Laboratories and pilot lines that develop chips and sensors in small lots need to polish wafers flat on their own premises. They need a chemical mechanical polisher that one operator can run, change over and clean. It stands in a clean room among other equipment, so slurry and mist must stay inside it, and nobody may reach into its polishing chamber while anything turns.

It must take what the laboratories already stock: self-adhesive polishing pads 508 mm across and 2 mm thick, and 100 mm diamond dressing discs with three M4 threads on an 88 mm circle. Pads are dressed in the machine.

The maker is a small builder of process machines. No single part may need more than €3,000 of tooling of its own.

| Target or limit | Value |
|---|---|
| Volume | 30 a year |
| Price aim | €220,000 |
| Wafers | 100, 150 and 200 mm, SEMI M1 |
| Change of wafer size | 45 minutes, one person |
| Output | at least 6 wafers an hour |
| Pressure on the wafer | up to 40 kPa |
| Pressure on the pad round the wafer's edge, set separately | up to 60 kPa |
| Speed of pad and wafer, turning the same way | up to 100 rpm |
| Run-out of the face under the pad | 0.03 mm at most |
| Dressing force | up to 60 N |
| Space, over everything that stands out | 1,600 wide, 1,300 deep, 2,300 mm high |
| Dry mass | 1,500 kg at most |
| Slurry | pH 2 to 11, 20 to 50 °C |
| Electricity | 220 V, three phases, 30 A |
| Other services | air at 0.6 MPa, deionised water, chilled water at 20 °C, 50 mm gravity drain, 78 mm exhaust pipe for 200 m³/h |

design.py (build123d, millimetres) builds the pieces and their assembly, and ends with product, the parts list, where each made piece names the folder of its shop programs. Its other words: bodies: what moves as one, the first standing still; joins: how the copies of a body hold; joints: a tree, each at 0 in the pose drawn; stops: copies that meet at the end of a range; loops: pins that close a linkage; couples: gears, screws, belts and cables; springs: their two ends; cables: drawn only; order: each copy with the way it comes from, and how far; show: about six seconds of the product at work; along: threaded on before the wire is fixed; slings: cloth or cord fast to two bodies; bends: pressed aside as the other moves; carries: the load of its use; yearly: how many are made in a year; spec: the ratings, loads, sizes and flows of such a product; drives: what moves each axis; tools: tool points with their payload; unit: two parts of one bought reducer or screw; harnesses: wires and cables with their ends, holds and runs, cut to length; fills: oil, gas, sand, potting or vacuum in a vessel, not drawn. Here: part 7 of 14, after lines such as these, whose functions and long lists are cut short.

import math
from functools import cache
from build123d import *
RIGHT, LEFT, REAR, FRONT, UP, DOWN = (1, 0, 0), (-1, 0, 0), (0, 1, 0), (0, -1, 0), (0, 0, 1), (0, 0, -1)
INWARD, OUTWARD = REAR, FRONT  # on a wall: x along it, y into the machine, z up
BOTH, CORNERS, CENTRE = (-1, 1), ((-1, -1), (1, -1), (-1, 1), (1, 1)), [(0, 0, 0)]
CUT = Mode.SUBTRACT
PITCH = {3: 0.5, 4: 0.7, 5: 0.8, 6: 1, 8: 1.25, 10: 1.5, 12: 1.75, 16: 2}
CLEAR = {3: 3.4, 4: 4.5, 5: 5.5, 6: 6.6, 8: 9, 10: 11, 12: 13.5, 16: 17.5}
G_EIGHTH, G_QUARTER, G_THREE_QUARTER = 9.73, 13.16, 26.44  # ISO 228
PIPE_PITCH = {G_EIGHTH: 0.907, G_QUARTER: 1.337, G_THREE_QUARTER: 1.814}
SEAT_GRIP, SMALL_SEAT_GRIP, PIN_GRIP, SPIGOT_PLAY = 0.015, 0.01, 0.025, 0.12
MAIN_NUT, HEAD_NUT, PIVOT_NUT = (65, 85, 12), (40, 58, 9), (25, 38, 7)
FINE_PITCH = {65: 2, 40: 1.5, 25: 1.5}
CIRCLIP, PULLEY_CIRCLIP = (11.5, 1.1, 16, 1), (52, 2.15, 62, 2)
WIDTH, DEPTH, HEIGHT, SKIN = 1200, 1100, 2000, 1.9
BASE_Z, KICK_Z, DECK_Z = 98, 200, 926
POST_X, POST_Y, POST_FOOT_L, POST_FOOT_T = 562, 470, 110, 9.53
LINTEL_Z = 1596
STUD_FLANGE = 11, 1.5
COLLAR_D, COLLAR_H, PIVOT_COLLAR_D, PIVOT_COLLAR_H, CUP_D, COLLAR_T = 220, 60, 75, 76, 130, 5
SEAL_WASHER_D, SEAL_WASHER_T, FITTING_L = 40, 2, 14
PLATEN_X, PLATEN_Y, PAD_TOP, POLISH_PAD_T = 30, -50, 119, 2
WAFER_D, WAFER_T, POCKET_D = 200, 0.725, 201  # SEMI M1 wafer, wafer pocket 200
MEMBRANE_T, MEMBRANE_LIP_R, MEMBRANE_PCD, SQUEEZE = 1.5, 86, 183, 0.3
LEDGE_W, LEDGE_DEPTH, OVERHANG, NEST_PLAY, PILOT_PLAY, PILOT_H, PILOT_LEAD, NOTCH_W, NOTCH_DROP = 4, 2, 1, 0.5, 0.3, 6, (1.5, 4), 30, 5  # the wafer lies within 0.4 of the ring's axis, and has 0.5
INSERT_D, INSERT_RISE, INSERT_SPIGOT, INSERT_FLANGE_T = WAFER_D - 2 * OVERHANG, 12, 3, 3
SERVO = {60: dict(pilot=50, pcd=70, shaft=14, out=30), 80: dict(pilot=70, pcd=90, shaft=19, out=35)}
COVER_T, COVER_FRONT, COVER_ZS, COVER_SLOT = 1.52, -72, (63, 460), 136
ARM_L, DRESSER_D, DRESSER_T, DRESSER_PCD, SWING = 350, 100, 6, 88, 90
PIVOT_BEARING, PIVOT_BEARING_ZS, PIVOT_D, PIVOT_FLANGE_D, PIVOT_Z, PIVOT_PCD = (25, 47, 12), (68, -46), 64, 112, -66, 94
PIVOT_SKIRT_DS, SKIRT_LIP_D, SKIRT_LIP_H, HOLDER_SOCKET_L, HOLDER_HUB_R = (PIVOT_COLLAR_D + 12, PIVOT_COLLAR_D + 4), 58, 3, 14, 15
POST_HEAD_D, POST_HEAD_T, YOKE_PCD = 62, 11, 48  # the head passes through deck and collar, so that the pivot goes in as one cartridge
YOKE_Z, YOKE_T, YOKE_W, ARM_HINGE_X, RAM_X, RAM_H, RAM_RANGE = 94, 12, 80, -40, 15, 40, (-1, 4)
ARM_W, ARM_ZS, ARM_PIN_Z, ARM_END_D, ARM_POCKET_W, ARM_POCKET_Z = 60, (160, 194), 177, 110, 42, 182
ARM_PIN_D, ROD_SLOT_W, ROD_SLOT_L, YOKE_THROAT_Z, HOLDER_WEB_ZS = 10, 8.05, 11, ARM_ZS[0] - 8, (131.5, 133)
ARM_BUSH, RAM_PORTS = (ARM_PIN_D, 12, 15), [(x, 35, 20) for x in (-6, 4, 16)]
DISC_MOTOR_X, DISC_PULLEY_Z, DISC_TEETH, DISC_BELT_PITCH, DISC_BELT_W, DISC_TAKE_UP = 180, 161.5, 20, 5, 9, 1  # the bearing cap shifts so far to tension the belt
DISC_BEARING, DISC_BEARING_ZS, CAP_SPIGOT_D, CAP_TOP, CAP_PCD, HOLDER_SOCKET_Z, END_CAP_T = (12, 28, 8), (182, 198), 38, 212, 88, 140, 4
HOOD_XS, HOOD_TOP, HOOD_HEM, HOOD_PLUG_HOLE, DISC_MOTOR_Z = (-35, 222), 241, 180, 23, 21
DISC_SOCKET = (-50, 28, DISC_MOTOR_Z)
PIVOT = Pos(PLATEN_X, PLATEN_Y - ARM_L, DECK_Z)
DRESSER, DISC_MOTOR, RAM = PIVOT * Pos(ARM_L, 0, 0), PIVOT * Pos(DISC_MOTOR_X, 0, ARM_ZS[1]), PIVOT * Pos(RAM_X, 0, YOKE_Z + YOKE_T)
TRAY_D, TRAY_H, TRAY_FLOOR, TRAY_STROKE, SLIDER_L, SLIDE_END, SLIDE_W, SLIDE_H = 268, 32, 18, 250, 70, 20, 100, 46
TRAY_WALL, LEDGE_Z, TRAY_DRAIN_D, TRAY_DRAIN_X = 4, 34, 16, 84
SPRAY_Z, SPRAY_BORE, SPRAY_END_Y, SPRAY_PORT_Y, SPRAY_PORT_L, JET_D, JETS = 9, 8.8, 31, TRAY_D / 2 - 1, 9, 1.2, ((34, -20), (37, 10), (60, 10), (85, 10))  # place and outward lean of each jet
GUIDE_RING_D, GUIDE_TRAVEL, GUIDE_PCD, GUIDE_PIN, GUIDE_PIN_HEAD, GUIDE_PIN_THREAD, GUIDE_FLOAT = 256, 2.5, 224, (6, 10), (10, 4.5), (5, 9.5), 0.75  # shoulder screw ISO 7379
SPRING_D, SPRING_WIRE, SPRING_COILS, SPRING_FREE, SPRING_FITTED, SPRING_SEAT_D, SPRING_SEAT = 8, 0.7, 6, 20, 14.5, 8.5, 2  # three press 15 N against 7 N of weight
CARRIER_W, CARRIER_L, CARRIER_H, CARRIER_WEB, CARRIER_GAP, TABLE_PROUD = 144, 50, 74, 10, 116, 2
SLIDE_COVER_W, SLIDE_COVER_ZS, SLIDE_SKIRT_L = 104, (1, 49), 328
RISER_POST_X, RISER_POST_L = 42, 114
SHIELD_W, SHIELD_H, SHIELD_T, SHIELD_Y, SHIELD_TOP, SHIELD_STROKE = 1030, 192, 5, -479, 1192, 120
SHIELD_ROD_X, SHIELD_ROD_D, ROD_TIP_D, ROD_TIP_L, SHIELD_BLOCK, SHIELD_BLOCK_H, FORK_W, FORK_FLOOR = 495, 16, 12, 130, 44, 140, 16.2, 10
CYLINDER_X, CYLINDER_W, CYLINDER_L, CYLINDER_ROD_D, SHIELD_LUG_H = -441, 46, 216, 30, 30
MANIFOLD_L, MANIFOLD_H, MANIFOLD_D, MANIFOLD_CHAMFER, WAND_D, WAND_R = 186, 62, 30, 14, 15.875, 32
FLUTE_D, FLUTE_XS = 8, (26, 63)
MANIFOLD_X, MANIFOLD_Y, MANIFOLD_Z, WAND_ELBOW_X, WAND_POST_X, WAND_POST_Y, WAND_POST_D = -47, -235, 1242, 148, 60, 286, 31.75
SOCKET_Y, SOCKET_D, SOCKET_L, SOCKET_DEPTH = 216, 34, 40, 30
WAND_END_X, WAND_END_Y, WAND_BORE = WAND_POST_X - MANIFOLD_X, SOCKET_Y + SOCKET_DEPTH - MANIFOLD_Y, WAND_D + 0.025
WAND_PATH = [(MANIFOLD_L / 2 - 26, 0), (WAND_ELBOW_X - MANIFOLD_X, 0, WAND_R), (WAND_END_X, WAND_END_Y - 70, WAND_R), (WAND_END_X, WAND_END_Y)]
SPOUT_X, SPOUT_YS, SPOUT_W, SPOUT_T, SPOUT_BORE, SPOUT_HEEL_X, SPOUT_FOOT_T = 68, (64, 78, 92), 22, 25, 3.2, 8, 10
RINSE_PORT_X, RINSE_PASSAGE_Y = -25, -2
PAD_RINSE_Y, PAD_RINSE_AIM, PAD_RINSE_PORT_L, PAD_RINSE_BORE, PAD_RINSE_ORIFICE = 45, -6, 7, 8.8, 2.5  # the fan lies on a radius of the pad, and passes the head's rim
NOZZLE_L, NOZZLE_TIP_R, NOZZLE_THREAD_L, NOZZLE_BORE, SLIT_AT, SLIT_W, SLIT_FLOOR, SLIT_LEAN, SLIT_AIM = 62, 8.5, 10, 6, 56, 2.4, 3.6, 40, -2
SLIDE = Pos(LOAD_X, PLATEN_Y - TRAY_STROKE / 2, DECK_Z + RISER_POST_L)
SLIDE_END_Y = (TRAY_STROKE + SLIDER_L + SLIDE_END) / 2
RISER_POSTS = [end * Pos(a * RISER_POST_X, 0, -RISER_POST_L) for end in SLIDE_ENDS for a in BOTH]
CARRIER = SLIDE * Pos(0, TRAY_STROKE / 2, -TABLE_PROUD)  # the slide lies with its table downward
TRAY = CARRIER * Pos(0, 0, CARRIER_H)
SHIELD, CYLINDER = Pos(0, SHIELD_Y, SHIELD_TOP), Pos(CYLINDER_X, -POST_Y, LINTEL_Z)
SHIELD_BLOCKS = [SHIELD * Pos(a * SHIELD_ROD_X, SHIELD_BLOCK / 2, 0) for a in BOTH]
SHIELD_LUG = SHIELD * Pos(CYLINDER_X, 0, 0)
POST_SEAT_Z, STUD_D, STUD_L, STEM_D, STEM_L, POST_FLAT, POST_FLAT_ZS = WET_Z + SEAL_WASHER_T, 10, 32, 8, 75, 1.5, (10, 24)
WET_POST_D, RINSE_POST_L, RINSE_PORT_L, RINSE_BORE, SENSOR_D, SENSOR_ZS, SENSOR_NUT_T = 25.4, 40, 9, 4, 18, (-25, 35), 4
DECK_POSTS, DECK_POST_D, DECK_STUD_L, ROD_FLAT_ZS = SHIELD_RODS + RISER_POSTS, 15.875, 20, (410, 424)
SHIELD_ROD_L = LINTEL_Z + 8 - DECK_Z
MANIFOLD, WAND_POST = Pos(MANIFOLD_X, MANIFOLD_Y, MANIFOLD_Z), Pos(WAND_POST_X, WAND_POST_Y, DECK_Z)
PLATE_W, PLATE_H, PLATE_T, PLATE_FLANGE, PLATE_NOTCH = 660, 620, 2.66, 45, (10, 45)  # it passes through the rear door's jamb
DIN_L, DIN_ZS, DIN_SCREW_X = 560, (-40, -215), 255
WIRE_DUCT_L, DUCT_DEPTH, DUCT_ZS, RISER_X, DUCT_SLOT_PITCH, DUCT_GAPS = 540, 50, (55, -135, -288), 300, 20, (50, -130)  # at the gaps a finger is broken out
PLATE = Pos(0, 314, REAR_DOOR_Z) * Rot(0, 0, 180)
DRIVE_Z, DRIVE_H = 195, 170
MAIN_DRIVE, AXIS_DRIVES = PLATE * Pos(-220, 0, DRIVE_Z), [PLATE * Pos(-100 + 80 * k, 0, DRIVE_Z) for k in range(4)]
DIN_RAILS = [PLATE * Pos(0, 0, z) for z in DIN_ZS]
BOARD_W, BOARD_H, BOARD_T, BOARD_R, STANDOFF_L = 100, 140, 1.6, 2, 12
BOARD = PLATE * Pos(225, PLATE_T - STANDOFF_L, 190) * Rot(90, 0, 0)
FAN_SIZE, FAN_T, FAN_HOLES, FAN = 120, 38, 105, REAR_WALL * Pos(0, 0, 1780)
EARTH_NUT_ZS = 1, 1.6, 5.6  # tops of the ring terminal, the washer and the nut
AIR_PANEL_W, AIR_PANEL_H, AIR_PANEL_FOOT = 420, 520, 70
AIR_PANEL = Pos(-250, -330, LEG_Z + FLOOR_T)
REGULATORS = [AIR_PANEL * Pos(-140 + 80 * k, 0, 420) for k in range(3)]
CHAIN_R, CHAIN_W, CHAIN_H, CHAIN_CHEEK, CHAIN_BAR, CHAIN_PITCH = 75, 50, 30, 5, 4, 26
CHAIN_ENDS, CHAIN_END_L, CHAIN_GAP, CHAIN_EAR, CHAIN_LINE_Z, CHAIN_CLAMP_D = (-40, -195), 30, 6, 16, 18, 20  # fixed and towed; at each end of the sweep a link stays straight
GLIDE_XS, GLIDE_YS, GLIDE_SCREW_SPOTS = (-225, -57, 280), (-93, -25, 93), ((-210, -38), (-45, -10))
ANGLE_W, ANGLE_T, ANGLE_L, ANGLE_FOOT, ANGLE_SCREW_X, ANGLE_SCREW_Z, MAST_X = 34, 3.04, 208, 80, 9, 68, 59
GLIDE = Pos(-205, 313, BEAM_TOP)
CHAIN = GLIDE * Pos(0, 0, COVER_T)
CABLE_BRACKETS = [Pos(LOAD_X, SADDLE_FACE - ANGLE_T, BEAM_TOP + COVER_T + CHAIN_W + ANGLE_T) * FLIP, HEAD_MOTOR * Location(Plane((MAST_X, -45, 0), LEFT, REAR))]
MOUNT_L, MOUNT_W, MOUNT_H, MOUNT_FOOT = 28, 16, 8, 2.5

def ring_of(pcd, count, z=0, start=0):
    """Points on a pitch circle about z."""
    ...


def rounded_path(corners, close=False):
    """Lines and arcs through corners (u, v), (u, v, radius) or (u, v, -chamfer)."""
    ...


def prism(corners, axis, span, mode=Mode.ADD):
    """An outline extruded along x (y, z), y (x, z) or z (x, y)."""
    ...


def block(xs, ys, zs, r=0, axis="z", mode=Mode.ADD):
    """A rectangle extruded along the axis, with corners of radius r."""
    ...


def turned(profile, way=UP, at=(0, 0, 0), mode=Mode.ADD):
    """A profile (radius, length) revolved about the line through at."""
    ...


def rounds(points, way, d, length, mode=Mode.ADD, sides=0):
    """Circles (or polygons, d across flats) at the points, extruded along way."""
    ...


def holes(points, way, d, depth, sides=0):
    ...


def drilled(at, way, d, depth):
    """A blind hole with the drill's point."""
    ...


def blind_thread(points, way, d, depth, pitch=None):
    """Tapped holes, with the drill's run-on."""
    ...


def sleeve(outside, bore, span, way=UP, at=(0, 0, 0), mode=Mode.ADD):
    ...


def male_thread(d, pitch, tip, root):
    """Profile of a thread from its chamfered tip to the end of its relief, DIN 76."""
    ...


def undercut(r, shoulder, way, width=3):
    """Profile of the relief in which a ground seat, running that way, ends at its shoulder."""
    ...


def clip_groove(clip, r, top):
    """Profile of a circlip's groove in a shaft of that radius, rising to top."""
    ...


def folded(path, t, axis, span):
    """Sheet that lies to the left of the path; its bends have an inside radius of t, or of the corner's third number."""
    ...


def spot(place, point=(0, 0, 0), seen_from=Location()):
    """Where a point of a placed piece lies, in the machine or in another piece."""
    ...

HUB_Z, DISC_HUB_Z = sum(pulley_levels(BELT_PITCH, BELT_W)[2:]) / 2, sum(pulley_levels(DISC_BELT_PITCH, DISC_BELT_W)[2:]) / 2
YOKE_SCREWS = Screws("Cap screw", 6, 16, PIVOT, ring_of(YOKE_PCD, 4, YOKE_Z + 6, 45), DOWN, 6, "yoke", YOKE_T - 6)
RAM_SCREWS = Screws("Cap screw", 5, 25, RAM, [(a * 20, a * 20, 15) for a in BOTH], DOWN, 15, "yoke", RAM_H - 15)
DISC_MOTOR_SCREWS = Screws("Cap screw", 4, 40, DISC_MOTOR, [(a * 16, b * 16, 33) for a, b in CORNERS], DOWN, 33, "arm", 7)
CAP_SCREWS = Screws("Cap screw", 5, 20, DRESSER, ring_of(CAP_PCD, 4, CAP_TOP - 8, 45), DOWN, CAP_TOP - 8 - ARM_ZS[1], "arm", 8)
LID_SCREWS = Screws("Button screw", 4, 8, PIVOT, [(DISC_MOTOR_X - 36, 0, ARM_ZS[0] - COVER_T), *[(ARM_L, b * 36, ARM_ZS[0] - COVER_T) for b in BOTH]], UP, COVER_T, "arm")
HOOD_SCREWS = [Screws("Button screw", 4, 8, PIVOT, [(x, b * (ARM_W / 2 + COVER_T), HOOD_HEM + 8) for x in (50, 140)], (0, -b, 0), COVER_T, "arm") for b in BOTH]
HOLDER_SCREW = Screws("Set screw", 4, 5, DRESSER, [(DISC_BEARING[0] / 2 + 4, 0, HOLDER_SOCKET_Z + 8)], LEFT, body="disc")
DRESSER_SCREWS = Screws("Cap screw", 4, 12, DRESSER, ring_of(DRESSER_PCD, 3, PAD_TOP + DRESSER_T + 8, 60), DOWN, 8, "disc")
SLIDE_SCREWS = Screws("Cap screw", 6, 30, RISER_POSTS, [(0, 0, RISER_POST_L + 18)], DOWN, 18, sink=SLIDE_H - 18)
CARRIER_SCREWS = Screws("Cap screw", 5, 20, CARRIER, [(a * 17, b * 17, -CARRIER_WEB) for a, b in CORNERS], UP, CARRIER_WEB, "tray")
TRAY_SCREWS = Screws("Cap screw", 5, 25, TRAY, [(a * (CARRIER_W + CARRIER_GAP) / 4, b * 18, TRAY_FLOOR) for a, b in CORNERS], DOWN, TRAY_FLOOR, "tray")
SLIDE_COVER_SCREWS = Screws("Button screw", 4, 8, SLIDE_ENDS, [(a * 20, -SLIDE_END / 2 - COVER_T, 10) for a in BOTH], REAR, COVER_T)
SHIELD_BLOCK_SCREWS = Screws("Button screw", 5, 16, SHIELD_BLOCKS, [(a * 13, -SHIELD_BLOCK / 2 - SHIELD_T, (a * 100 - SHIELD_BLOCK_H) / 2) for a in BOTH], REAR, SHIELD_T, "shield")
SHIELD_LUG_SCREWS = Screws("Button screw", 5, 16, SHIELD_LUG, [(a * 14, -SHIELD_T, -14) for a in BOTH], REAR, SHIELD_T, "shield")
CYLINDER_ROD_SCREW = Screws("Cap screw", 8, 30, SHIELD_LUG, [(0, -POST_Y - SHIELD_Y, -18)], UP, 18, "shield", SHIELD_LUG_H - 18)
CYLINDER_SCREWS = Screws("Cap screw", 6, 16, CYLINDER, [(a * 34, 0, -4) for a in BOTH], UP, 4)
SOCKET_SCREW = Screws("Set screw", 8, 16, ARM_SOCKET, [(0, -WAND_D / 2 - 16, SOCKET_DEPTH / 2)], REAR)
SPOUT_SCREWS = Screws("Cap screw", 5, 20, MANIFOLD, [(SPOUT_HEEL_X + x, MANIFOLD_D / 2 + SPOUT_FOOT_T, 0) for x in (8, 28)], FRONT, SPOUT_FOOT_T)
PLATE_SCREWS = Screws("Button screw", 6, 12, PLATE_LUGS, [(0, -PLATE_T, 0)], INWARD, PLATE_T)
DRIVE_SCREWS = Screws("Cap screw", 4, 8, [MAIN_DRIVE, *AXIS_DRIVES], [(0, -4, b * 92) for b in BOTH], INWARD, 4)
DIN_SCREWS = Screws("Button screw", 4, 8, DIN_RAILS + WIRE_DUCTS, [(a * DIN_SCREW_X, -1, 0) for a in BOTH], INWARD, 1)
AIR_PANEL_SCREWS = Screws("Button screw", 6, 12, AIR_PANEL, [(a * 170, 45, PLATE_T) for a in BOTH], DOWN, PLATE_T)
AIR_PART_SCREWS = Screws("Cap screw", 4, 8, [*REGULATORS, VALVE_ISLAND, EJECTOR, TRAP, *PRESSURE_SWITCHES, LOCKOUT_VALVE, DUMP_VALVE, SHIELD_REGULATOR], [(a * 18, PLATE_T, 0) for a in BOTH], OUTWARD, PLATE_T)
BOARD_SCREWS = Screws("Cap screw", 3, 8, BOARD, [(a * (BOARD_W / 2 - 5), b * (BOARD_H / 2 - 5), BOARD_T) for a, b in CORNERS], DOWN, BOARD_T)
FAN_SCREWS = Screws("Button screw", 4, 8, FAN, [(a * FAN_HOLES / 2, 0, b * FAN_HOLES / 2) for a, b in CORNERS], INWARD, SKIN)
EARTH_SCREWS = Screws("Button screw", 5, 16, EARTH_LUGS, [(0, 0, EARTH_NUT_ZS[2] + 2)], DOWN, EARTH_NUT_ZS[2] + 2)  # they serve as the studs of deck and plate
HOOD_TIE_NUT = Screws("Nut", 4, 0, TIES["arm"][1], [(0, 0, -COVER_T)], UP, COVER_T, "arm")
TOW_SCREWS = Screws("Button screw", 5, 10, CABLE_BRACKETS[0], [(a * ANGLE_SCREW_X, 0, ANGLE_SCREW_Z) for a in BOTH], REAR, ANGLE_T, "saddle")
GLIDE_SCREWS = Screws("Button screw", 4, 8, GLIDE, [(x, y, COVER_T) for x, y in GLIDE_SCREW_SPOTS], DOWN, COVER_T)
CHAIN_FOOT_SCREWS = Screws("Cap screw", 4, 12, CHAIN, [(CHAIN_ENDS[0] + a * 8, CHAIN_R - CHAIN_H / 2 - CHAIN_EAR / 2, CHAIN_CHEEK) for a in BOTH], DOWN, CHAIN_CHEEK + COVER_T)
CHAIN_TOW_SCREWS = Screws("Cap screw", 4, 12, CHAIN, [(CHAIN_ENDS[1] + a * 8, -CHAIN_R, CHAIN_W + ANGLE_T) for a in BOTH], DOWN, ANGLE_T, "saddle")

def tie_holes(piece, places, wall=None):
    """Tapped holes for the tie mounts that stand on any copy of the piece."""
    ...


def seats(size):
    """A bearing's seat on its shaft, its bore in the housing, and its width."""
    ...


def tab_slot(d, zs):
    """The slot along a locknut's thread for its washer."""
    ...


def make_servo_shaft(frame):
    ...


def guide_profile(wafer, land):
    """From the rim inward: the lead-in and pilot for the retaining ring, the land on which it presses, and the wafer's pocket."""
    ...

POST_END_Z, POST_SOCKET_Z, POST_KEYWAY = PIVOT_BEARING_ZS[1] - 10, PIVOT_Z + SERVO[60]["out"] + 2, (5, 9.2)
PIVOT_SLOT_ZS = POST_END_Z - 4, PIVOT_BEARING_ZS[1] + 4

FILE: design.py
def make_pivot_post():
    (seat, _, width), (upper, lower), rim, nut = seats(PIVOT_BEARING), PIVOT_BEARING_ZS, POST_HEAD_D / 2 - 0.04, PIVOT_NUT[0]
    r, neck = seat / 2, SKIRT_LIP_D / 2 - 0.2
    with BuildPart() as part:
        turned([(0, POST_END_Z), *male_thread(nut, FINE_PITCH[nut], POST_END_Z, lower + 1.5), (r, lower + 1.5), (r, lower + width + 3), (r - 0.3, lower + width + 5), (r - 0.3, upper - 5), (r, upper - 3),
                *undercut(r, upper + width, 1), (r + 3, upper + width), (r + 3, YOKE_Z - POST_HEAD_T, 1), (rim, YOKE_Z - POST_HEAD_T, -1), (rim, YOKE_Z - SKIRT_LIP_H, -0.3), (neck, YOKE_Z - SKIRT_LIP_H), (neck, YOKE_Z, -0.5), (0, YOKE_Z)])
        sleeve(SERVO[60]["shaft"], 0, (POST_END_Z, POST_SOCKET_Z), mode=CUT)
        block((0, POST_KEYWAY[1]), POST_KEYWAY[0], (POST_END_Z, POST_SOCKET_Z), mode=CUT)  # keyway, DIN 6885
        tab_slot(nut, PIVOT_SLOT_ZS)
        YOKE_SCREWS.tap(PIVOT, wall=POST_HEAD_T)
    return part.part

def make_pivot_skirt():
    """It hangs over the basin's collar and keeps the spray from the bearings; its lip is caught between post and yoke."""
    (outside, bore), hem, lip = PIVOT_SKIRT_DS, PIVOT_COLLAR_H - 6, YOKE_Z - SKIRT_LIP_H
    with BuildPart() as part:
        turned([(bore / 2, hem, -0.5), (outside / 2, hem, -0.5), (outside / 2, YOKE_Z, -1), (SKIRT_LIP_D / 2, YOKE_Z), (SKIRT_LIP_D / 2, lip), (POST_HEAD_D / 2, lip),
                (POST_HEAD_D / 2, YOKE_Z - POST_HEAD_T, -0.5), (bore / 2, YOKE_Z - POST_HEAD_T)])
    return part.part


def make_swing_motor_shaft():
    with BuildPart() as part:
        add(make_servo_shaft(60))
        block((-9, 0), 5, (-28, -12))
    return part.part


def make_yoke():
    tail, nose, w = ARM_HINGE_X - 12, RAM_X + 26, YOKE_W / 2
    with BuildPart() as part:
        prism([(tail, -w), (nose, -w, 16), (nose, w, 16), (tail, w)], "z", (YOKE_Z, YOKE_Z + YOKE_T))
        for b in BOTH:
            prism([(tail, YOKE_Z), (tail + 24, YOKE_Z), (tail + 24, ARM_PIN_Z + 12, 11), (tail, ARM_PIN_Z + 12, 11)], "y", (b * (ARM_W / 2 + 0.1), b * w))
        block((tail, tail + 24), YOKE_W, (YOKE_Z, YOKE_THROAT_Z))
        holes([(ARM_HINGE_X, -w, ARM_PIN_Z)], REAR, ARM_PIN_D - PIN_GRIP, YOKE_W)
        YOKE_SCREWS.clear(PIVOT)
        RAM_SCREWS.tap(PIVOT, wall=YOKE_T)
    return part.part


def make_load_cylinder_case():
    with BuildPart() as part:
        block(52, 52, (0, RAM_H), 6)
        sleeve(40, 0, (10 + RAM_RANGE[0], 24 + RAM_RANGE[1]), mode=CUT)
        sleeve(16.1, 0, (20, RAM_H), mode=CUT)
        block((RAM_PORTS[0][0] - 5, RAM_PORTS[-1][0] + 5), (24, RAM_PORTS[0][1] + 5), (4, RAM_PORTS[0][2]), 4)  # its two elbows and its reed switch
        RAM_SCREWS.clear(RAM)
    return part.part


def make_load_cylinder_rod():
    eye = ARM_PIN_Z - YOKE_Z - YOKE_T
    with BuildPart() as part:
        turned([(0, 10), (19.95, 10), (19.95, 24), (8, 24), (8, eye + 9), (0, eye + 9)])
        holes([(0, -8, eye)], REAR, 8 - PIN_GRIP, 16)
    return part.part


def make_conditioner_arm():
    with BuildPart() as part:
        block((ARM_HINGE_X - 12, ARM_L), ARM_W, ARM_ZS)
        sleeve(ARM_END_D, 0, ARM_ZS, UP, (ARM_L, 0, 0))
        fillet(part.edges().filter_by(Axis.Z).filter_by_position(Axis.X, ARM_L - ARM_END_D / 2, ARM_L - 10), 20)
        block((DISC_MOTOR_X - 24, ARM_L + 24), ARM_POCKET_W, (ARM_ZS[0], ARM_POCKET_Z), 18, mode=CUT)  # belt room
        block((RAM_X - 13, RAM_X + 13), 20, ARM_ZS, 7, mode=CUT)
        block((RAM_X - ROD_SLOT_L / 2, RAM_X + ROD_SLOT_L / 2), ARM_W, (ARM_PIN_Z - ROD_SLOT_W / 2, ARM_PIN_Z + ROD_SLOT_W / 2), ROD_SLOT_W / 2, "y", CUT)
        holes([(ARM_HINGE_X, -ARM_W / 2, ARM_PIN_Z)], REAR, ARM_BUSH[1], ARM_W)
        holes([(DISC_MOTOR_X, 0, ARM_ZS[1])], DOWN, 22, 20)
        holes([(ARM_L, 0, ARM_ZS[1])], DOWN, CAP_SPIGOT_D + DISC_TAKE_UP, 20)
        for screws in (DISC_MOTOR_SCREWS, CAP_SCREWS, LID_SCREWS, *HOOD_SCREWS):
            screws.tap(PIVOT)
    return part.part


def make_belt_lid():
    w = ARM_W / 2 - 2
    with BuildPart() as part:
        prism([(DISC_MOTOR_X - 46, -w, 5), (ARM_L - 40, -w), (ARM_L - 15, -45, 10), (ARM_L + 30, -45, 20), (ARM_L + 30, 45, 20), (ARM_L - 15, 45, 10), (ARM_L - 40, w), (DISC_MOTOR_X - 46, w, 5)], "z", (ARM_ZS[0] - COVER_T, ARM_ZS[0]))
        holes([(ARM_L, 0, ARM_ZS[0])], DOWN, DISC_BEARING[0] + DISC_TAKE_UP + 1, COVER_T)
        LID_SCREWS.clear(PIVOT)
    return part.part


def make_arm_hood():
    w, (tail, nose), gap = ARM_W / 2 + COVER_T, HOOD_XS, 2 * COVER_T + 0.5
    with BuildPart() as part:
        folded([(w, HOOD_HEM), (w, HOOD_TOP), (-w, HOOD_TOP), (-w, HOOD_HEM)], COVER_T, "x", (tail + gap, nose - gap))
        folded([(nose, ARM_ZS[1] + 0.5), (nose, HOOD_TOP), (tail, HOOD_TOP), (tail, ARM_ZS[1] + 0.5)], COVER_T, "y", 2 * (w - gap))
        block((tail, ARM_HINGE_X + 18), 3 * w, (HOOD_HEM, ARM_ZS[1]), mode=CUT)
        holes([spot(DISC_MOTOR, DISC_SOCKET, PIVOT)], REAR, HOOD_PLUG_HOLE, ARM_W / 2)  # for the motor's plug
        HOOD_TIE_NUT.clear(PIVOT)
        for screws in HOOD_SCREWS:
            screws.clear(PIVOT)
    return part.part


def make_disc_motor_case():
    with BuildPart() as part:
        block(44, 44, (0, 40), 4)
        rounds([(-20, 0, DISC_MOTOR_Z)], LEFT, 38, 115)
        rounds([DISC_SOCKET], FRONT, 17, 15)  # M17 socket
        rounds(CENTRE, DOWN, 21.96, 3)
        holes([(0, 0, -3)], UP, DISC_BEARING[0] + 0.1, 33)
        DISC_MOTOR_SCREWS.clear(DISC_MOTOR)
    return part.part


def make_disc_motor_shaft():
    with BuildPart() as part:
        sleeve(DISC_BEARING[0], 0, (DISC_PULLEY_Z - ARM_ZS[1], 29.9))
    return part.part


def make_disc_bearing_cap():
    (_, seat, width), (lower, upper), r = seats(DISC_BEARING), DISC_BEARING_ZS, CAP_SPIGOT_D / 2 - 0.02
    with BuildPart() as part:
        turned([(seat / 2, lower), (r, lower), (r, ARM_ZS[1]), (ARM_END_D / 2, ARM_ZS[1]), (ARM_END_D / 2, CAP_TOP, 2), (seat / 2, CAP_TOP), (seat / 2, upper), (seat / 2 - 2, upper), (seat / 2 - 2, lower + width), (seat / 2, lower + width)])
        CAP_SCREWS.clear(DRESSER, d=CAP_SCREWS.d + DISC_TAKE_UP)
    return part.part


DISC_FLATS = (1, HOLDER_SOCKET_Z + 8), (-1, DISC_PULLEY_Z + DISC_HUB_Z)  # side and height of the flats for the set screws
DISC_FLAT_W = 7


def make_disc_spindle():
    seat, r, (lower, upper) = seats(DISC_BEARING)[0] / 2, DISC_BEARING[0] / 2 - 0.01, DISC_BEARING_ZS
    top = upper + DISC_BEARING[2]
    with BuildPart() as part:
        turned([(0, HOLDER_SOCKET_Z), (r, HOLDER_SOCKET_Z, -0.5), *clip_groove(CIRCLIP, r, DISC_PULLEY_Z), (r, lower - 0.5), (seat, lower), *undercut(seat, top, 1, 1.1), (8, top), (8, top + 3, -0.5), (0, top + 3)])
        for a, z in DISC_FLATS:
            block((a * (DISC_BEARING[0] / 2 - 1), a * seat), 2 * r, (z - DISC_FLAT_W / 2, z + DISC_FLAT_W / 2), mode=CUT)
    return part.part


def make_disc_spacer():
    with BuildPart() as part:
        sleeve(16, DISC_BEARING[0] + 0.2, (DISC_BEARING_ZS[0] + DISC_BEARING[2], DISC_BEARING_ZS[1]))
    return part.part


def make_shim_ring():
    with BuildPart() as part:
        sleeve(17, DISC_BEARING[0] + 0.1, (DISC_BEARING_ZS[0] - 0.5, DISC_BEARING_ZS[0]))
    return part.part


def make_circlip(size):
    groove, _, outside, t = size
    with BuildPart() as part:
        sleeve(outside, groove, (-t, 0))
        block((0, outside), 2 * t, (-t, 0), mode=CUT)
    return part.part


def make_v_ring():
    """Its lip runs on the underside of the belt lid."""
    r, lip = DISC_BEARING[0] / 2 - 0.2, ARM_ZS[0] - COVER_T + 0.3 - HOLDER_SOCKET_Z - HOLDER_SOCKET_L
    with BuildPart() as part:
        turned([(r, 0), (9, 0), (9, 2.4), (7.4, 2.6), (9.5, lip - 0.4), (9, lip), (r, 3.2)])
    return part.part


def make_sealing_cap():
    r = DISC_BEARING[1] / 2 + SQUEEZE
    with BuildPart() as part:
        turned([(0, 0), (r, 0, -0.3), (r, -END_CAP_T, -0.5), (r - 1.5, -END_CAP_T), (r - 1.5, -1.5), (0, -1.5)])
    return part.part


def make_disc_holder():
    """Its thin web is the gimbal that lets the disc lie flat."""
    z, r, (under, over) = PAD_TOP + DRESSER_T, DRESSER_D / 2, HOLDER_WEB_ZS
    with BuildPart() as part:
        turned([(0, under), (r - 12, under), (r - 12, z), (r, z), (r, over), (HOLDER_HUB_R, over, 1), (HOLDER_HUB_R, HOLDER_SOCKET_Z + HOLDER_SOCKET_L, -0.5), (0, HOLDER_SOCKET_Z + HOLDER_SOCKET_L)])
        holes([(0, 0, HOLDER_SOCKET_Z)], UP, DISC_BEARING[0], HOLDER_SOCKET_L)
        holes([(0, 0, HOLDER_SOCKET_Z + 8)], RIGHT, HOLDER_SCREW.d, HOLDER_HUB_R + 1)
        DRESSER_SCREWS.clear(DRESSER)
    return part.part


def make_diamond_disc():
    with BuildPart() as part:
        sleeve(DRESSER_D, 0, (PAD_TOP, PAD_TOP + DRESSER_T))
        DRESSER_SCREWS.tap(DRESSER, wall=5)
    return part.part


# ---------------------------------------------------------------- tray, shield and slurry arm

SLIDE_BARS = (-30, 12), (0, 22), (30, 12)


def make_tray_slide():
    with BuildPart() as part:
        for b in BOTH:
            block(SLIDE_W, (b * SLIDE_END_Y - SLIDE_END / 2, b * SLIDE_END_Y + SLIDE_END / 2), (0, SLIDE_H))
        for x, d in SLIDE_BARS:
            rounds([(x, -SLIDE_END_Y, SLIDE_H / 2)], REAR, d, 2 * SLIDE_END_Y)
        SLIDE_SCREWS.clear(SLIDE)
        SLIDE_COVER_SCREWS.tap(SLIDE)
    return part.part


def make_tray_slider():
    with BuildPart() as part:
        block(SLIDE_W - 6, SLIDER_L, (0, SLIDE_H))
        for x, d in SLIDE_BARS:
            holes([(x, -SLIDER_L / 2, SLIDE_H / 2 + TABLE_PROUD)], REAR, d + 0.08, SLIDER_L)
        CARRIER_SCREWS.tap(CARRIER)
    return part.part


def make_tray_carrier():
    """A stirrup: from under the slider it reaches round the skirts of the slide's cover, and up to the tray."""
    with BuildPart() as part:
        block(CARRIER_W, CARRIER_L, (-CARRIER_WEB, CARRIER_H))
        block(CARRIER_GAP, CARRIER_L, (0, CARRIER_H), mode=CUT)
        CARRIER_SCREWS.clear(CARRIER)
        TRAY_SCREWS.tap(CARRIER)
    return part.part


def make_slide_cover():
    """Its skirts hang below the slide's bars, which are open only from beneath."""
    w, y, (hem, top), gap = SLIDE_COVER_W / 2, SLIDE_END_Y + SLIDE_END / 2, SLIDE_COVER_ZS, COVER_T + 0.5
    with BuildPart() as part:
        folded([(-y, hem), (-y, top), (y, top), (y, hem)], COVER_T, "x", 2 * (w - gap))
        folded([(-w, hem), (-w, top), (w, top), (w, hem)], COVER_T, "y", SLIDE_SKIRT_L)
        SLIDE_COVER_SCREWS.clear(SLIDE)
    return part.part


GUIDE_PIN_SPOTS, SPRING_SPOTS = ring_of(GUIDE_PCD, 3, TRAY_FLOOR, 30), ring_of(GUIDE_PCD, 3, TRAY_FLOOR - SPRING_SEAT, 90)
JET_LINES = [((0, y, SPRAY_Z), (0, math.sin(math.radians(lean)), math.cos(math.radians(lean)))) for y, lean in JETS]


def tray_blank():
    r = INSERT_D / 2
    with BuildPart() as part:
        turned([(0, 0), (TRAY_D / 2, 0), (TRAY_D / 2, TRAY_H), (r, TRAY_H), (r, LEDGE_Z), (r - LEDGE_W, LEDGE_Z), (r - LEDGE_W, TRAY_FLOOR), (0, TRAY_FLOOR)])
    return part.part


def make_wafer_tray():
    """A bowl with a ledge for the wafer's rim. Its jets wash the turning head at its middle, and at the gap inside each size of ring."""
    blank = tray_blank()
    with BuildPart() as part:
        add(blank)
        sleeve(TRAY_D - 2 * TRAY_WALL, INSERT_D, (TRAY_FLOOR, TRAY_H), mode=CUT)  # the guide ring's moat
        block(WAFER_D, NOTCH_W, (TRAY_FLOOR, LEDGE_Z), mode=CUT)
        holes([(a * TRAY_DRAIN_X, 0, 0) for a in BOTH], UP, TRAY_DRAIN_D, TRAY_FLOOR)  # they drain beside the slide's cover
        block(TRAY_D, (SPRAY_PORT_Y, TRAY_D), (0, TRAY_H), mode=CUT)
        holes([(0, SPRAY_PORT_Y, SPRAY_Z)], FRONT, G_EIGHTH, SPRAY_PORT_L)  # G1/8
        drilled((0, SPRAY_PORT_Y, SPRAY_Z), FRONT, SPRAY_BORE, SPRAY_PORT_Y - SPRAY_END_Y)
        for start, way in JET_LINES:
            holes([start], way, JET_D, TRAY_FLOOR - SPRAY_Z + 2)
        blind_thread(GUIDE_PIN_SPOTS, DOWN, GUIDE_PIN_THREAD[0], GUIDE_PIN_THREAD[1] + 1.5)
        holes(SPRING_SPOTS, UP, SPRING_SEAT_D, SPRING_SEAT)
        TRAY_SCREWS.clear(TRAY)
    return part.part


def make_guide_ring():
    """It floats on springs. The retaining ring centres it, and the wafer with it, and then presses it down until the wafer stands inside that ring, on the membrane."""
    r, rim, under, land = (WAFER_D + NEST_PLAY) / 2, GUIDE_RING_D / 2, TRAY_FLOOR + GUIDE_TRAVEL, LEDGE_Z + LEDGE_DEPTH
    with BuildPart() as part:
        turned([(r, under), (rim, under, -0.5), (rim, land + PILOT_H, -0.5), *guide_profile(WAFER_D, land)])
        block(TRAY_D, NOTCH_W, (land - NOTCH_DROP, land + PILOT_H), mode=CUT)  # for the fingers, at the wafer's edge
        holes(GUIDE_PIN_SPOTS, UP, GUIDE_PIN[0] + 2 * GUIDE_FLOAT, land)
        holes([(x, y, z + GUIDE_PIN[1]) for x, y, z in GUIDE_PIN_SPOTS], UP, GUIDE_PIN_HEAD[0] + 3, land)
        holes(SPRING_SPOTS, UP, SPRING_D + 2 * GUIDE_FLOAT, SPRING_FITTED)
    return part.part


def make_guide_pin():
    with BuildPart() as part:
        rounds(CENTRE, DOWN, *GUIDE_PIN_THREAD)
        rounds(CENTRE, UP, *GUIDE_PIN)
        rounds([(0, 0, GUIDE_PIN[1])], UP, *GUIDE_PIN_HEAD)
        holes([(0, 0, GUIDE_PIN[1] + GUIDE_PIN_HEAD[1])], DOWN, 3, 2.5, 6)
    return part.part


def make_guide_spring():
    with BuildPart() as part:
        sleeve(SPRING_D, SPRING_D - 2 * SPRING_WIRE, (0, SPRING_FITTED))
    return part.part


def stud_post(d, length, stud=DECK_STUD_L, flats=POST_FLAT_ZS):
    """A post with a threaded stud at its foot, and spanner flats."""
    turned([(0, -stud), *male_thread(STUD_D, PITCH[STUD_D], -stud, 0), (d / 2, 0, -0.5), (d / 2, length, -1.5), (0, length)])
    for a in BOTH:
        block((a * round(d - 2 * POST_FLAT) / 2, a * d), d, flats, mode=CUT)


def make_riser_post():
    with BuildPart() as part:
        stud_post(DECK_POST_D, RISER_POST_L)
        SLIDE_SCREWS.tap(RISER_POSTS[0], [0])
    return part.part


def make_shield_rod():
    """The lintel stays its tip, which is long enough to lift the rod out of the basin."""
    r, shoulder = ROD_TIP_D / 2, SHIELD_ROD_L - ROD_TIP_L
    with BuildPart() as part:
        stud_post(DECK_POST_D, shoulder, flats=ROD_FLAT_ZS)
        turned([(0, shoulder), (r, shoulder), (r, SHIELD_ROD_L, -2), (0, SHIELD_ROD_L)])
    return part.part


def make_rinse_post():
    """It brings the tray's water through the basin's floor, into which it screws; it stands clear of the deck."""
    with BuildPart() as part:
        stud_post(WET_POST_D, RINSE_POST_L, STUD_L)
        turned([(0, -STEM_L), (STEM_D / 2, -STEM_L, -0.5), (STEM_D / 2, 1 - STUD_L), (0, 1 - STUD_L)])  # for a push-in union under the deck
        holes([(0, 0, -STEM_L)], UP, RINSE_BORE, STEM_L + RINSE_POST_L)
        blind_thread([(0, 0, RINSE_POST_L)], DOWN, G_EIGHTH, RINSE_PORT_L)  # G1/8
    return part.part


def make_push_in_union():
    with BuildPart() as part:
        sleeve(14, STEM_D, (-20, 16))
        sleeve(14, STEM_D - 2, (-4, 0))
    return part.part


def make_wafer_sensor():
    with BuildPart() as part:
        sleeve(SENSOR_D, 0, SENSOR_ZS)
    return part.part


def make_sensor_nut():
    with BuildPart() as part:
        rounds(CENTRE, UP, 24, SENSOR_NUT_T, sides=6)
        holes(CENTRE, UP, SENSOR_D, SENSOR_NUT_T)
    return part.part


def make_splash_shield():
    with BuildPart() as part:
        block(SHIELD_W, (-SHIELD_T, 0), (-SHIELD_H, 0), 4, "y")
        for screws in (SHIELD_BLOCK_SCREWS, SHIELD_LUG_SCREWS):
            screws.clear(SHIELD)
    return part.part


def make_shield_guide():
    with BuildPart() as part:
        block(SHIELD_BLOCK, SHIELD_BLOCK, (-SHIELD_BLOCK_H, 0))
        holes(CENTRE, DOWN, SHIELD_ROD_D, SHIELD_BLOCK_H)
        SHIELD_BLOCK_SCREWS.tap(SHIELD_BLOCKS[0], [0])
    return part.part


def make_shield_fork():
    """It leaves the shield free to grow with the warmth."""
    with BuildPart() as part:
        block(SHIELD_BLOCK, SHIELD_BLOCK, (-SHIELD_BLOCK_H, 0))
        block((-SHIELD_BLOCK, FORK_FLOOR), FORK_W, (-SHIELD_BLOCK_H, 0), mode=CUT)
        SHIELD_BLOCK_SCREWS.tap(SHIELD_BLOCKS[1], [1])
    return part.part


def make_shield_lug():
    with BuildPart() as part:
        block(44, (0, 24), (-SHIELD_LUG_H, 0))
        CYLINDER_ROD_SCREW.clear(SHIELD_LUG)
        SHIELD_LUG_SCREWS.tap(SHIELD_LUG)
    return part.part


PISTON_ZS = 24 - CYLINDER_L, 48 - CYLINDER_L


def make_shield_cylinder_case():
    with BuildPart() as part:
        block(CYLINDER_W, CYLINDER_W, (-CYLINDER_L, 0), 3)
        block(CYLINDER_W + 38, CYLINDER_W, (-CYLINDER_SCREWS.grip, 0), 3)
        sleeve(40, 0, (PISTON_ZS[0], PISTON_ZS[1] + SHIELD_STROKE), mode=CUT)
        sleeve(CYLINDER_ROD_D + 0.1, 0, (-CYLINDER_L, PISTON_ZS[0]), mode=CUT)
        CYLINDER_SCREWS.clear(CYLINDER)
    return part.part


def make_shield_cylinder_rod():
    with BuildPart() as part:
        sleeve(39.9, 0, PISTON_ZS)
        sleeve(CYLINDER_ROD_D, 0, (SHIELD_TOP - LINTEL_Z, PISTON_ZS[0]))
        CYLINDER_ROD_SCREW.tap(CYLINDER)
    return part.part


def make_slurry_manifold():
    l, h, c = MANIFOLD_L / 2, MANIFOLD_H / 2, MANIFOLD_CHAMFER
    with BuildPart() as part:
        prism([(c - l, -h), (l - c, -h), (l, c - h), (l, h - c), (l - c, h), (c - l, h), (-l, h - c), (-l, c - h)], "y", MANIFOLD_D)
        for b in BOTH:
            block(18, MANIFOLD_D, (b * (h - 9), b * 2 * h), 5, "y", CUT)
        holes([(a * x, -MANIFOLD_D / 2, b * h) for a, b in CORNERS for x in FLUTE_XS], REAR, FLUTE_D, MANIFOLD_D)
        holes([(l, 0, 0)], LEFT, WAND_BORE, 26)
        blind_thread([(-l, 0, 0)], RIGHT, G_QUARTER, NOZZLE_THREAD_L + 2.5)  # G1/4 for the rinse nozzle
        holes([(-l, RINSE_PASSAGE_Y, 0)], RIGHT, NOZZLE_BORE, l + RINSE_PORT_X)
        blind_thread([(RINSE_PORT_X, MANIFOLD_D / 2, 0)], FRONT, G_EIGHTH, 9)  # G1/8 for the rinse water
        drilled((RINSE_PORT_X, MANIFOLD_D / 2, 0), FRONT, 8.8, MANIFOLD_D / 2 + 6)
        SPOUT_SCREWS.tap(MANIFOLD)
        holes([(l - 20, 0, 0)], UP, 8, h)
    return part.part


SPOUT_PORTS = [((SPOUT_X - a * SPOUT_W / 2, PAD_RINSE_Y, 0), (a, 0, 0)) for a in BOTH] + [((SPOUT_X, PAD_RINSE_Y, -SPOUT_T / 2), UP)]  # water in, out and to the nozzle


def make_slurry_spout():
    """It drops each slurry ahead of the head, inside the track of the wafer's middle, from where the pad spreads it outward. The rinse water passes through it, over the fan nozzle."""
    left, right, back, tip = SPOUT_X - SPOUT_W / 2, SPOUT_X + SPOUT_W / 2, MANIFOLD_D / 2, SPOUT_YS[-1] + SPOUT_W / 2
    with BuildPart() as part:
        prism([(SPOUT_HEEL_X, back), (right, back), (right, tip, 5), (left, tip, 5), (left, back + SPOUT_FOOT_T, 7), (SPOUT_HEEL_X, back + SPOUT_FOOT_T, 2)], "z", SPOUT_T)
        blind_thread([(right, y, 0) for y in SPOUT_YS], LEFT, 6, SPOUT_W / 2)  # M6 for each slurry
        holes([(SPOUT_X, y, 0) for y in SPOUT_YS], DOWN, SPOUT_BORE, SPOUT_T)
        holes([(left, PAD_RINSE_Y, 0)], RIGHT, PAD_RINSE_BORE, SPOUT_W)
        holes([(SPOUT_X, PAD_RINSE_Y, 0)], DOWN, PAD_RINSE_BORE, SPOUT_T)
        for mouth, way in SPOUT_PORTS:
            holes([mouth], way, G_EIGHTH, PAD_RINSE_PORT_L)  # G1/8
        SPOUT_SCREWS.clear(MANIFOLD)
    return part.part


def make_fan_nozzle():
    """It rinses the pad from its middle to its rim, ahead of the head. Its taper thread seals wherever the fan is turned to."""
    with BuildPart() as part:
        rounds(CENTRE, UP, G_EIGHTH, 6)  # R1/8
        rounds(CENTRE, DOWN, 12, 7, sides=6)
        rounds(CENTRE, DOWN, 10, FITTING_L)
        sleeve(6, 0, (-8, 6), mode=CUT)
        holes(CENTRE, DOWN, PAD_RINSE_ORIFICE, FITTING_L)
        prism([(0, 3 - FITTING_L), (-1, -FITTING_L), (1, -FITTING_L)], "y", 10, CUT)
    return part.part

def make_rinse_nozzle():
    """Its slit throws a narrow fan on the pad's outer half, in front of the head. The slit is marked with the nozzle tight in its manifold, and then milled."""
    bore = NOZZLE_BORE / 2
    with BuildPart() as part:
        turned([(bore, -NOZZLE_THREAD_L), *male_thread(G_QUARTER, PIPE_PITCH[G_QUARTER], -NOZZLE_THREAD_L, 0), (14, 0), (14, 4), (7, 16), (7, 48), (NOZZLE_TIP_R, 48), (NOZZLE_TIP_R, NOZZLE_L, 2), (0, NOZZLE_L), (0, SLIT_AT + 2), (bore, SLIT_AT + 2)], LEFT)
        with Locations(Pos(-SLIT_AT, 0, 0) * Rot(0, -SLIT_LEAN, 0) * Pos(0, 0, -SLIT_FLOOR)):
            Box(SLIT_W, 20, 12, align=(Align.CENTER, Align.CENTER, Align.MAX), mode=CUT)
    return part.part


def make_slurry_arm():
    path = rounded_path(WAND_PATH)
    with BuildPart() as part:
        with BuildSketch(Plane(path @ 0, z_dir=path % 0)):
            Circle(WAND_D / 2)
        sweep(path=path)
    return part.part


def make_arm_socket():
    """Its stub stays in the post. Its screw lies in the chamber, so that the arm is aimed, or drawn out to change the pad, from the front."""
    r, stub, end = SOCKET_D / 2, WAND_D / 2 - 0.01, WAND_POST_Y + 20 - SOCKET_Y
    with BuildPart() as part:
        turned([(WAND_BORE / 2, 0, -1), (r, 0, -1), (r, SOCKET_L, -0.5), (stub, SOCKET_L), (stub, end, -1), (0, end), (0, SOCKET_DEPTH), (WAND_BORE / 2, SOCKET_DEPTH)])
        holes([(0, 0, SOCKET_DEPTH / 2)], FRONT, SOCKET_SCREW.d, WAND_POST_D)
    return part.part


def make_slurry_post():
    """It is welded to its foot in a jig that holds its bore square. The foot is screwed down once the socket is in."""
    z = MANIFOLD_Z - DECK_Z
    with BuildPart() as part:
        sleeve(WAND_POST_D, 0, (POST_FOOT_T, z + 25))
        holes([(0, -20, z)], REAR, WAND_BORE, 40)
        holes([(0, 0, z)], UP, 8, 25)
    return part.part


# ---------------------------------------------------------------- electrical plate, air panel and slurry store

def make_electrical_plate():
    w = PLATE_W / 2
    with BuildPart() as part:
        folded([(w, -PLATE_FLANGE), (w, PLATE_T), (-w, PLATE_T), (-w, -PLATE_FLANGE)], PLATE_T, "z", PLATE_H)
        for a in BOTH:  # the two looms leave the lowest duct by these notches
            block(tuple(sorted((a * (w - PLATE_NOTCH[0]), a * (w + 10)))), 2 * PLATE_FLANGE, (-PLATE_H, PLATE_NOTCH[1] - PLATE_H / 2), 2, "y", CUT)
        PLATE_SCREWS.clear(PLATE)
        for screws in (DRIVE_SCREWS, DIN_SCREWS):
            screws.tap(PLATE, wall=PLATE_T)
        EARTH_SCREWS.tap(PLATE, [1], PLATE_T)
        holes([spot(BOARD, p, PLATE) for p in BOARD_SCREWS.points], INWARD, 4.2, STANDOFF_L + BOARD_T)
    return part.part


def make_interface_board():
    """It isolates the sensors from the controller, and switches valves, locks and fan."""
    with BuildPart() as part:
        block(BOARD_W, BOARD_H, (0, BOARD_T), BOARD_R)
        holes(BOARD_SCREWS.points, DOWN, 3.2, BOARD_T)
    return part.part


def make_standoff():
    with BuildPart() as part:
        sleeve(4.2, 3, (0, STANDOFF_L))
    return part.part


def make_fan():
    with BuildPart() as part:
        block(FAN_SIZE, (SKIN, SKIN + FAN_T), FAN_SIZE, 6, "y")
        sleeve(FAN_SIZE - 5, 52, (0, SKIN + FAN_T), INWARD, mode=CUT)
        for w, h in ((FAN_SIZE, 5), (5, FAN_SIZE)):
            block(w, (SKIN, SKIN + 4), h)  # struts
        FAN_SCREWS.tap(FAN)
    return part.part


def make_earth_stud():
    with BuildPart() as part:
        rounds(CENTRE, UP, 5, 10)
        rounds(CENTRE, DOWN, *STUD_FLANGE)
    return part.part


def make_earth_nut():
    with BuildPart() as part:
        sleeve(10, 0, EARTH_NUT_ZS[:2])
        rounds([(0, 0, EARTH_NUT_ZS[1])], UP, 8, EARTH_NUT_ZS[2] - EARTH_NUT_ZS[1], sides=6)
        holes(CENTRE, UP, 5, EARTH_NUT_ZS[2])
    return part.part


def make_tie_mount():
    """The bundle lies on it along x; the tie passes under its two bridges' tops, above the screw's head."""
    with BuildPart() as part:
        block(MOUNT_L, MOUNT_W, (0, MOUNT_FOOT))
        block(16, 12, (0, MOUNT_H))
        block(6, MOUNT_W, (MOUNT_H - 3.2, MOUNT_H - 1.4), mode=CUT)
        holes([(0, 0, MOUNT_FOOT)], UP, 8, MOUNT_H)
        holes(CENTRE, UP, CLEAR[4], MOUNT_FOOT)
    return part.part


def make_cable_bracket():
    """On the saddle it tows the energy chain; on the carriage it holds the end of the lift loop."""
    with BuildPart() as part:
        folded([(0, ANGLE_FOOT), (0, 0), (ANGLE_L, 0)], ANGLE_T, "x", ANGLE_W)
        for screws in (TOW_SCREWS, CHAIN_TOW_SCREWS):
            screws.clear(CABLE_BRACKETS[0])
        tie_holes("Cable bracket", CABLE_BRACKETS, ANGLE_T)
    return part.part


def make_chain_glide():
    """The energy chain slides on it, and not on the beam's paint."""
    (left, step, right), (front, middle, rear) = GLIDE_XS, GLIDE_YS
    with BuildPart() as part:
        prism([(x, y, 5) for x, y in ((left, front), (right, front), (right, rear), (step, rear), (step, middle), (left, middle))], "z", (0, COVER_T))
        for screws in (GLIDE_SCREWS, CHAIN_FOOT_SCREWS):
            screws.clear(GLIDE)
    return part.part


def chain_band(h, ends, zs, mode=Mode.ADD):
    """The chain's U, h across, whose rear and front leg end at those x."""
    outer, inner = CHAIN_R + h / 2, CHAIN_R - h / 2
    with BuildSketch(Plane.XY.offset(zs[0])) as band:
        Circle(outer)
        Circle(inner, mode=CUT)
        Rectangle(outer, 2 * outer, align=(Align.MAX, Align.CENTER), mode=CUT)
        for x, y in zip(ends, (CHAIN_R, -CHAIN_R)):
            with Locations((x / 2, y)):
                Rectangle(-x, h)
    extrude(band.sketch, amount=zs[1] - zs[0], mode=mode)


def make_energy_chain():
    """It lies on its side. Its cross bars snap open, and the towed link clamps the lines."""
    fixed, towed = CHAIN_ENDS
    bend = [Rot(0, 0, a) * Pos(0, -CHAIN_R, CHAIN_W / 2) for a in range(0, 181, 20)]
    straight = [Pos(-x, -CHAIN_R, CHAIN_W / 2) for x in range(CHAIN_PITCH, -towed - CHAIN_PITCH, CHAIN_PITCH)]
    with BuildPart() as part:
        chain_band(CHAIN_H, (fixed + CHAIN_END_L / 2 + CHAIN_GAP, towed - CHAIN_END_L / 2), (0, CHAIN_W))
        chain_band(CHAIN_H - 2 * CHAIN_BAR, (fixed, towed + CHAIN_END_L / 2), (CHAIN_CHEEK, CHAIN_W - CHAIN_CHEEK), CUT)
        with Locations(*bend, *straight):
            Box(CHAIN_PITCH / 2, CHAIN_H + 4, CHAIN_W - 2 * CHAIN_CHEEK, mode=CUT)
        holes([(towed - CHAIN_END_L / 2, -CHAIN_R, CHAIN_LINE_Z)], RIGHT, CHAIN_CLAMP_D, CHAIN_END_L)
        CHAIN_TOW_SCREWS.tap(CHAIN)
    return part.part


def make_chain_anchor():
    """The chain's fixed link, which clamps the lines. The first link turns on its two tongues."""
    start, end = [CHAIN_ENDS[0] + a * CHAIN_END_L / 2 for a in BOTH]
    with BuildPart() as part:
        block((start, end), (CHAIN_R - CHAIN_H / 2, CHAIN_R + CHAIN_H / 2), (0, CHAIN_W))
        block((start, end), (CHAIN_R - CHAIN_H / 2 - CHAIN_EAR, CHAIN_R), (0, CHAIN_CHEEK))
        for z in (CHAIN_CHEEK + 0.3, CHAIN_W - CHAIN_CHEEK - 2.3):
            block((end, end + 2 * CHAIN_GAP), (CHAIN_R - 8, CHAIN_R + 8), (z, z + 2))
        holes([(start, CHAIN_R, CHAIN_LINE_Z)], RIGHT, CHAIN_CLAMP_D, CHAIN_END_L)
        CHAIN_FOOT_SCREWS.clear(CHAIN)
    return part.part


def make_fitting(d, flats, tube):
    """A straight tube fitting; its thread of that diameter lies below z = 0."""
    with BuildPart() as part:
        rounds(CENTRE, DOWN, d, 6)
        rounds(CENTRE, UP, flats, 7, sides=6)
        rounds(CENTRE, UP, tube + 4, FITTING_L)
        sleeve(tube - 1.6, 0, (-6, FITTING_L), mode=CUT)
    return part.part


def make_servo_drive(width, depth):
    with BuildPart() as part:
        block(width, (-4, 0), 198, 4, "y")
        block(width, (-depth, 0), DRIVE_H, 3)
        block(14, (-depth - 12, -depth), (-75, 10))
        DRIVE_SCREWS.clear(MAIN_DRIVE, [0])
    return part.part


def make_din_rail():
    with BuildPart() as part:
        side = [(0, 13.5), (-6.5, 13.5), (-6.5, 17.5), (-7.5, 17.5), (-7.5, 12.5), (-1, 12.5)]  # EN 60715 TH35 x 7.5
        prism(side + [(y, -z) for y, z in side[::-1]], "x", DIN_L)
        DIN_SCREWS.clear(DIN_RAILS[0], [0])
    return part.part


def make_wire_duct():
    with BuildPart() as part:
        block(WIRE_DUCT_L, (-DUCT_DEPTH, 0), 36)
        block(WIRE_DUCT_L, (-DUCT_DEPTH, -1), 33, mode=CUT)
        with Locations((0, -29, 0)), GridLocations(DUCT_SLOT_PITCH, 0, WIRE_DUCT_L // DUCT_SLOT_PITCH, 1):
            Box(12, 42, 36, mode=CUT)
        with Locations(*[(x, -29, 0) for x in DUCT_GAPS]):
            Box(DUCT_SLOT_PITCH, 42, 36, mode=CUT)
        DIN_SCREWS.clear(DIN_RAILS[0], [0])
    return part.part


def make_rail_device(width, height, depth):
    """A device that clips on a top-hat rail, with its rows of terminals set back above and below."""
    h = height / 2
    with BuildPart() as part:
        side = [(-7.5, 17.5), (-6.5, 17.5), (-6.5, 16.8), (-3, 18), (-3, h), (18 - depth, h), (18 - depth, h - 16), (-depth, h - 16)]
        prism(side + [(y, -z) for y, z in side[::-1]], "x", width)
    return part.part


def make_air_panel():
    with BuildPart() as part:
        folded([(0, AIR_PANEL_H), (0, 0), (AIR_PANEL_FOOT, 0)], PLATE_T, "x", AIR_PANEL_W)
        for screws in (AIR_PANEL_SCREWS, AIR_PART_SCREWS):
            screws.clear(AIR_PANEL)
    return part.part


def make_pressure_regulator():
    with BuildPart() as part:
        block(50, (-50, 0), (-20, 68), 3)
        rounds([(a * 12, -25, -20) for a in BOTH], DOWN, 12, 16)
        AIR_PART_SCREWS.tap(REGULATORS[0], [0])
    return part.part


def make_pressure_switch():
    with BuildPart() as part:
        block(50, (-12, 0), 30, 3, "y")
        block(30, (-50, 0), 30, 2, "y")
        rounds([(0, -40, -15)], DOWN, 10, 12)
        AIR_PART_SCREWS.tap(REGULATORS[0], [0])
    return part.part


def make_valve_island():
    with BuildPart() as part:
        block(200, (-28, 0), 80)
        with Locations((0, -44, 5)), GridLocations(17, 0, 10, 1):
            Box(15, 32, 90)
        AIR_PART_SCREWS.tap(REGULATORS[0], [0])
    return part.part


def air_valve_body():
    block(50, (-44, 0), 40, 3, "y")
    AIR_PART_SCREWS.tap(REGULATORS[0], [0])
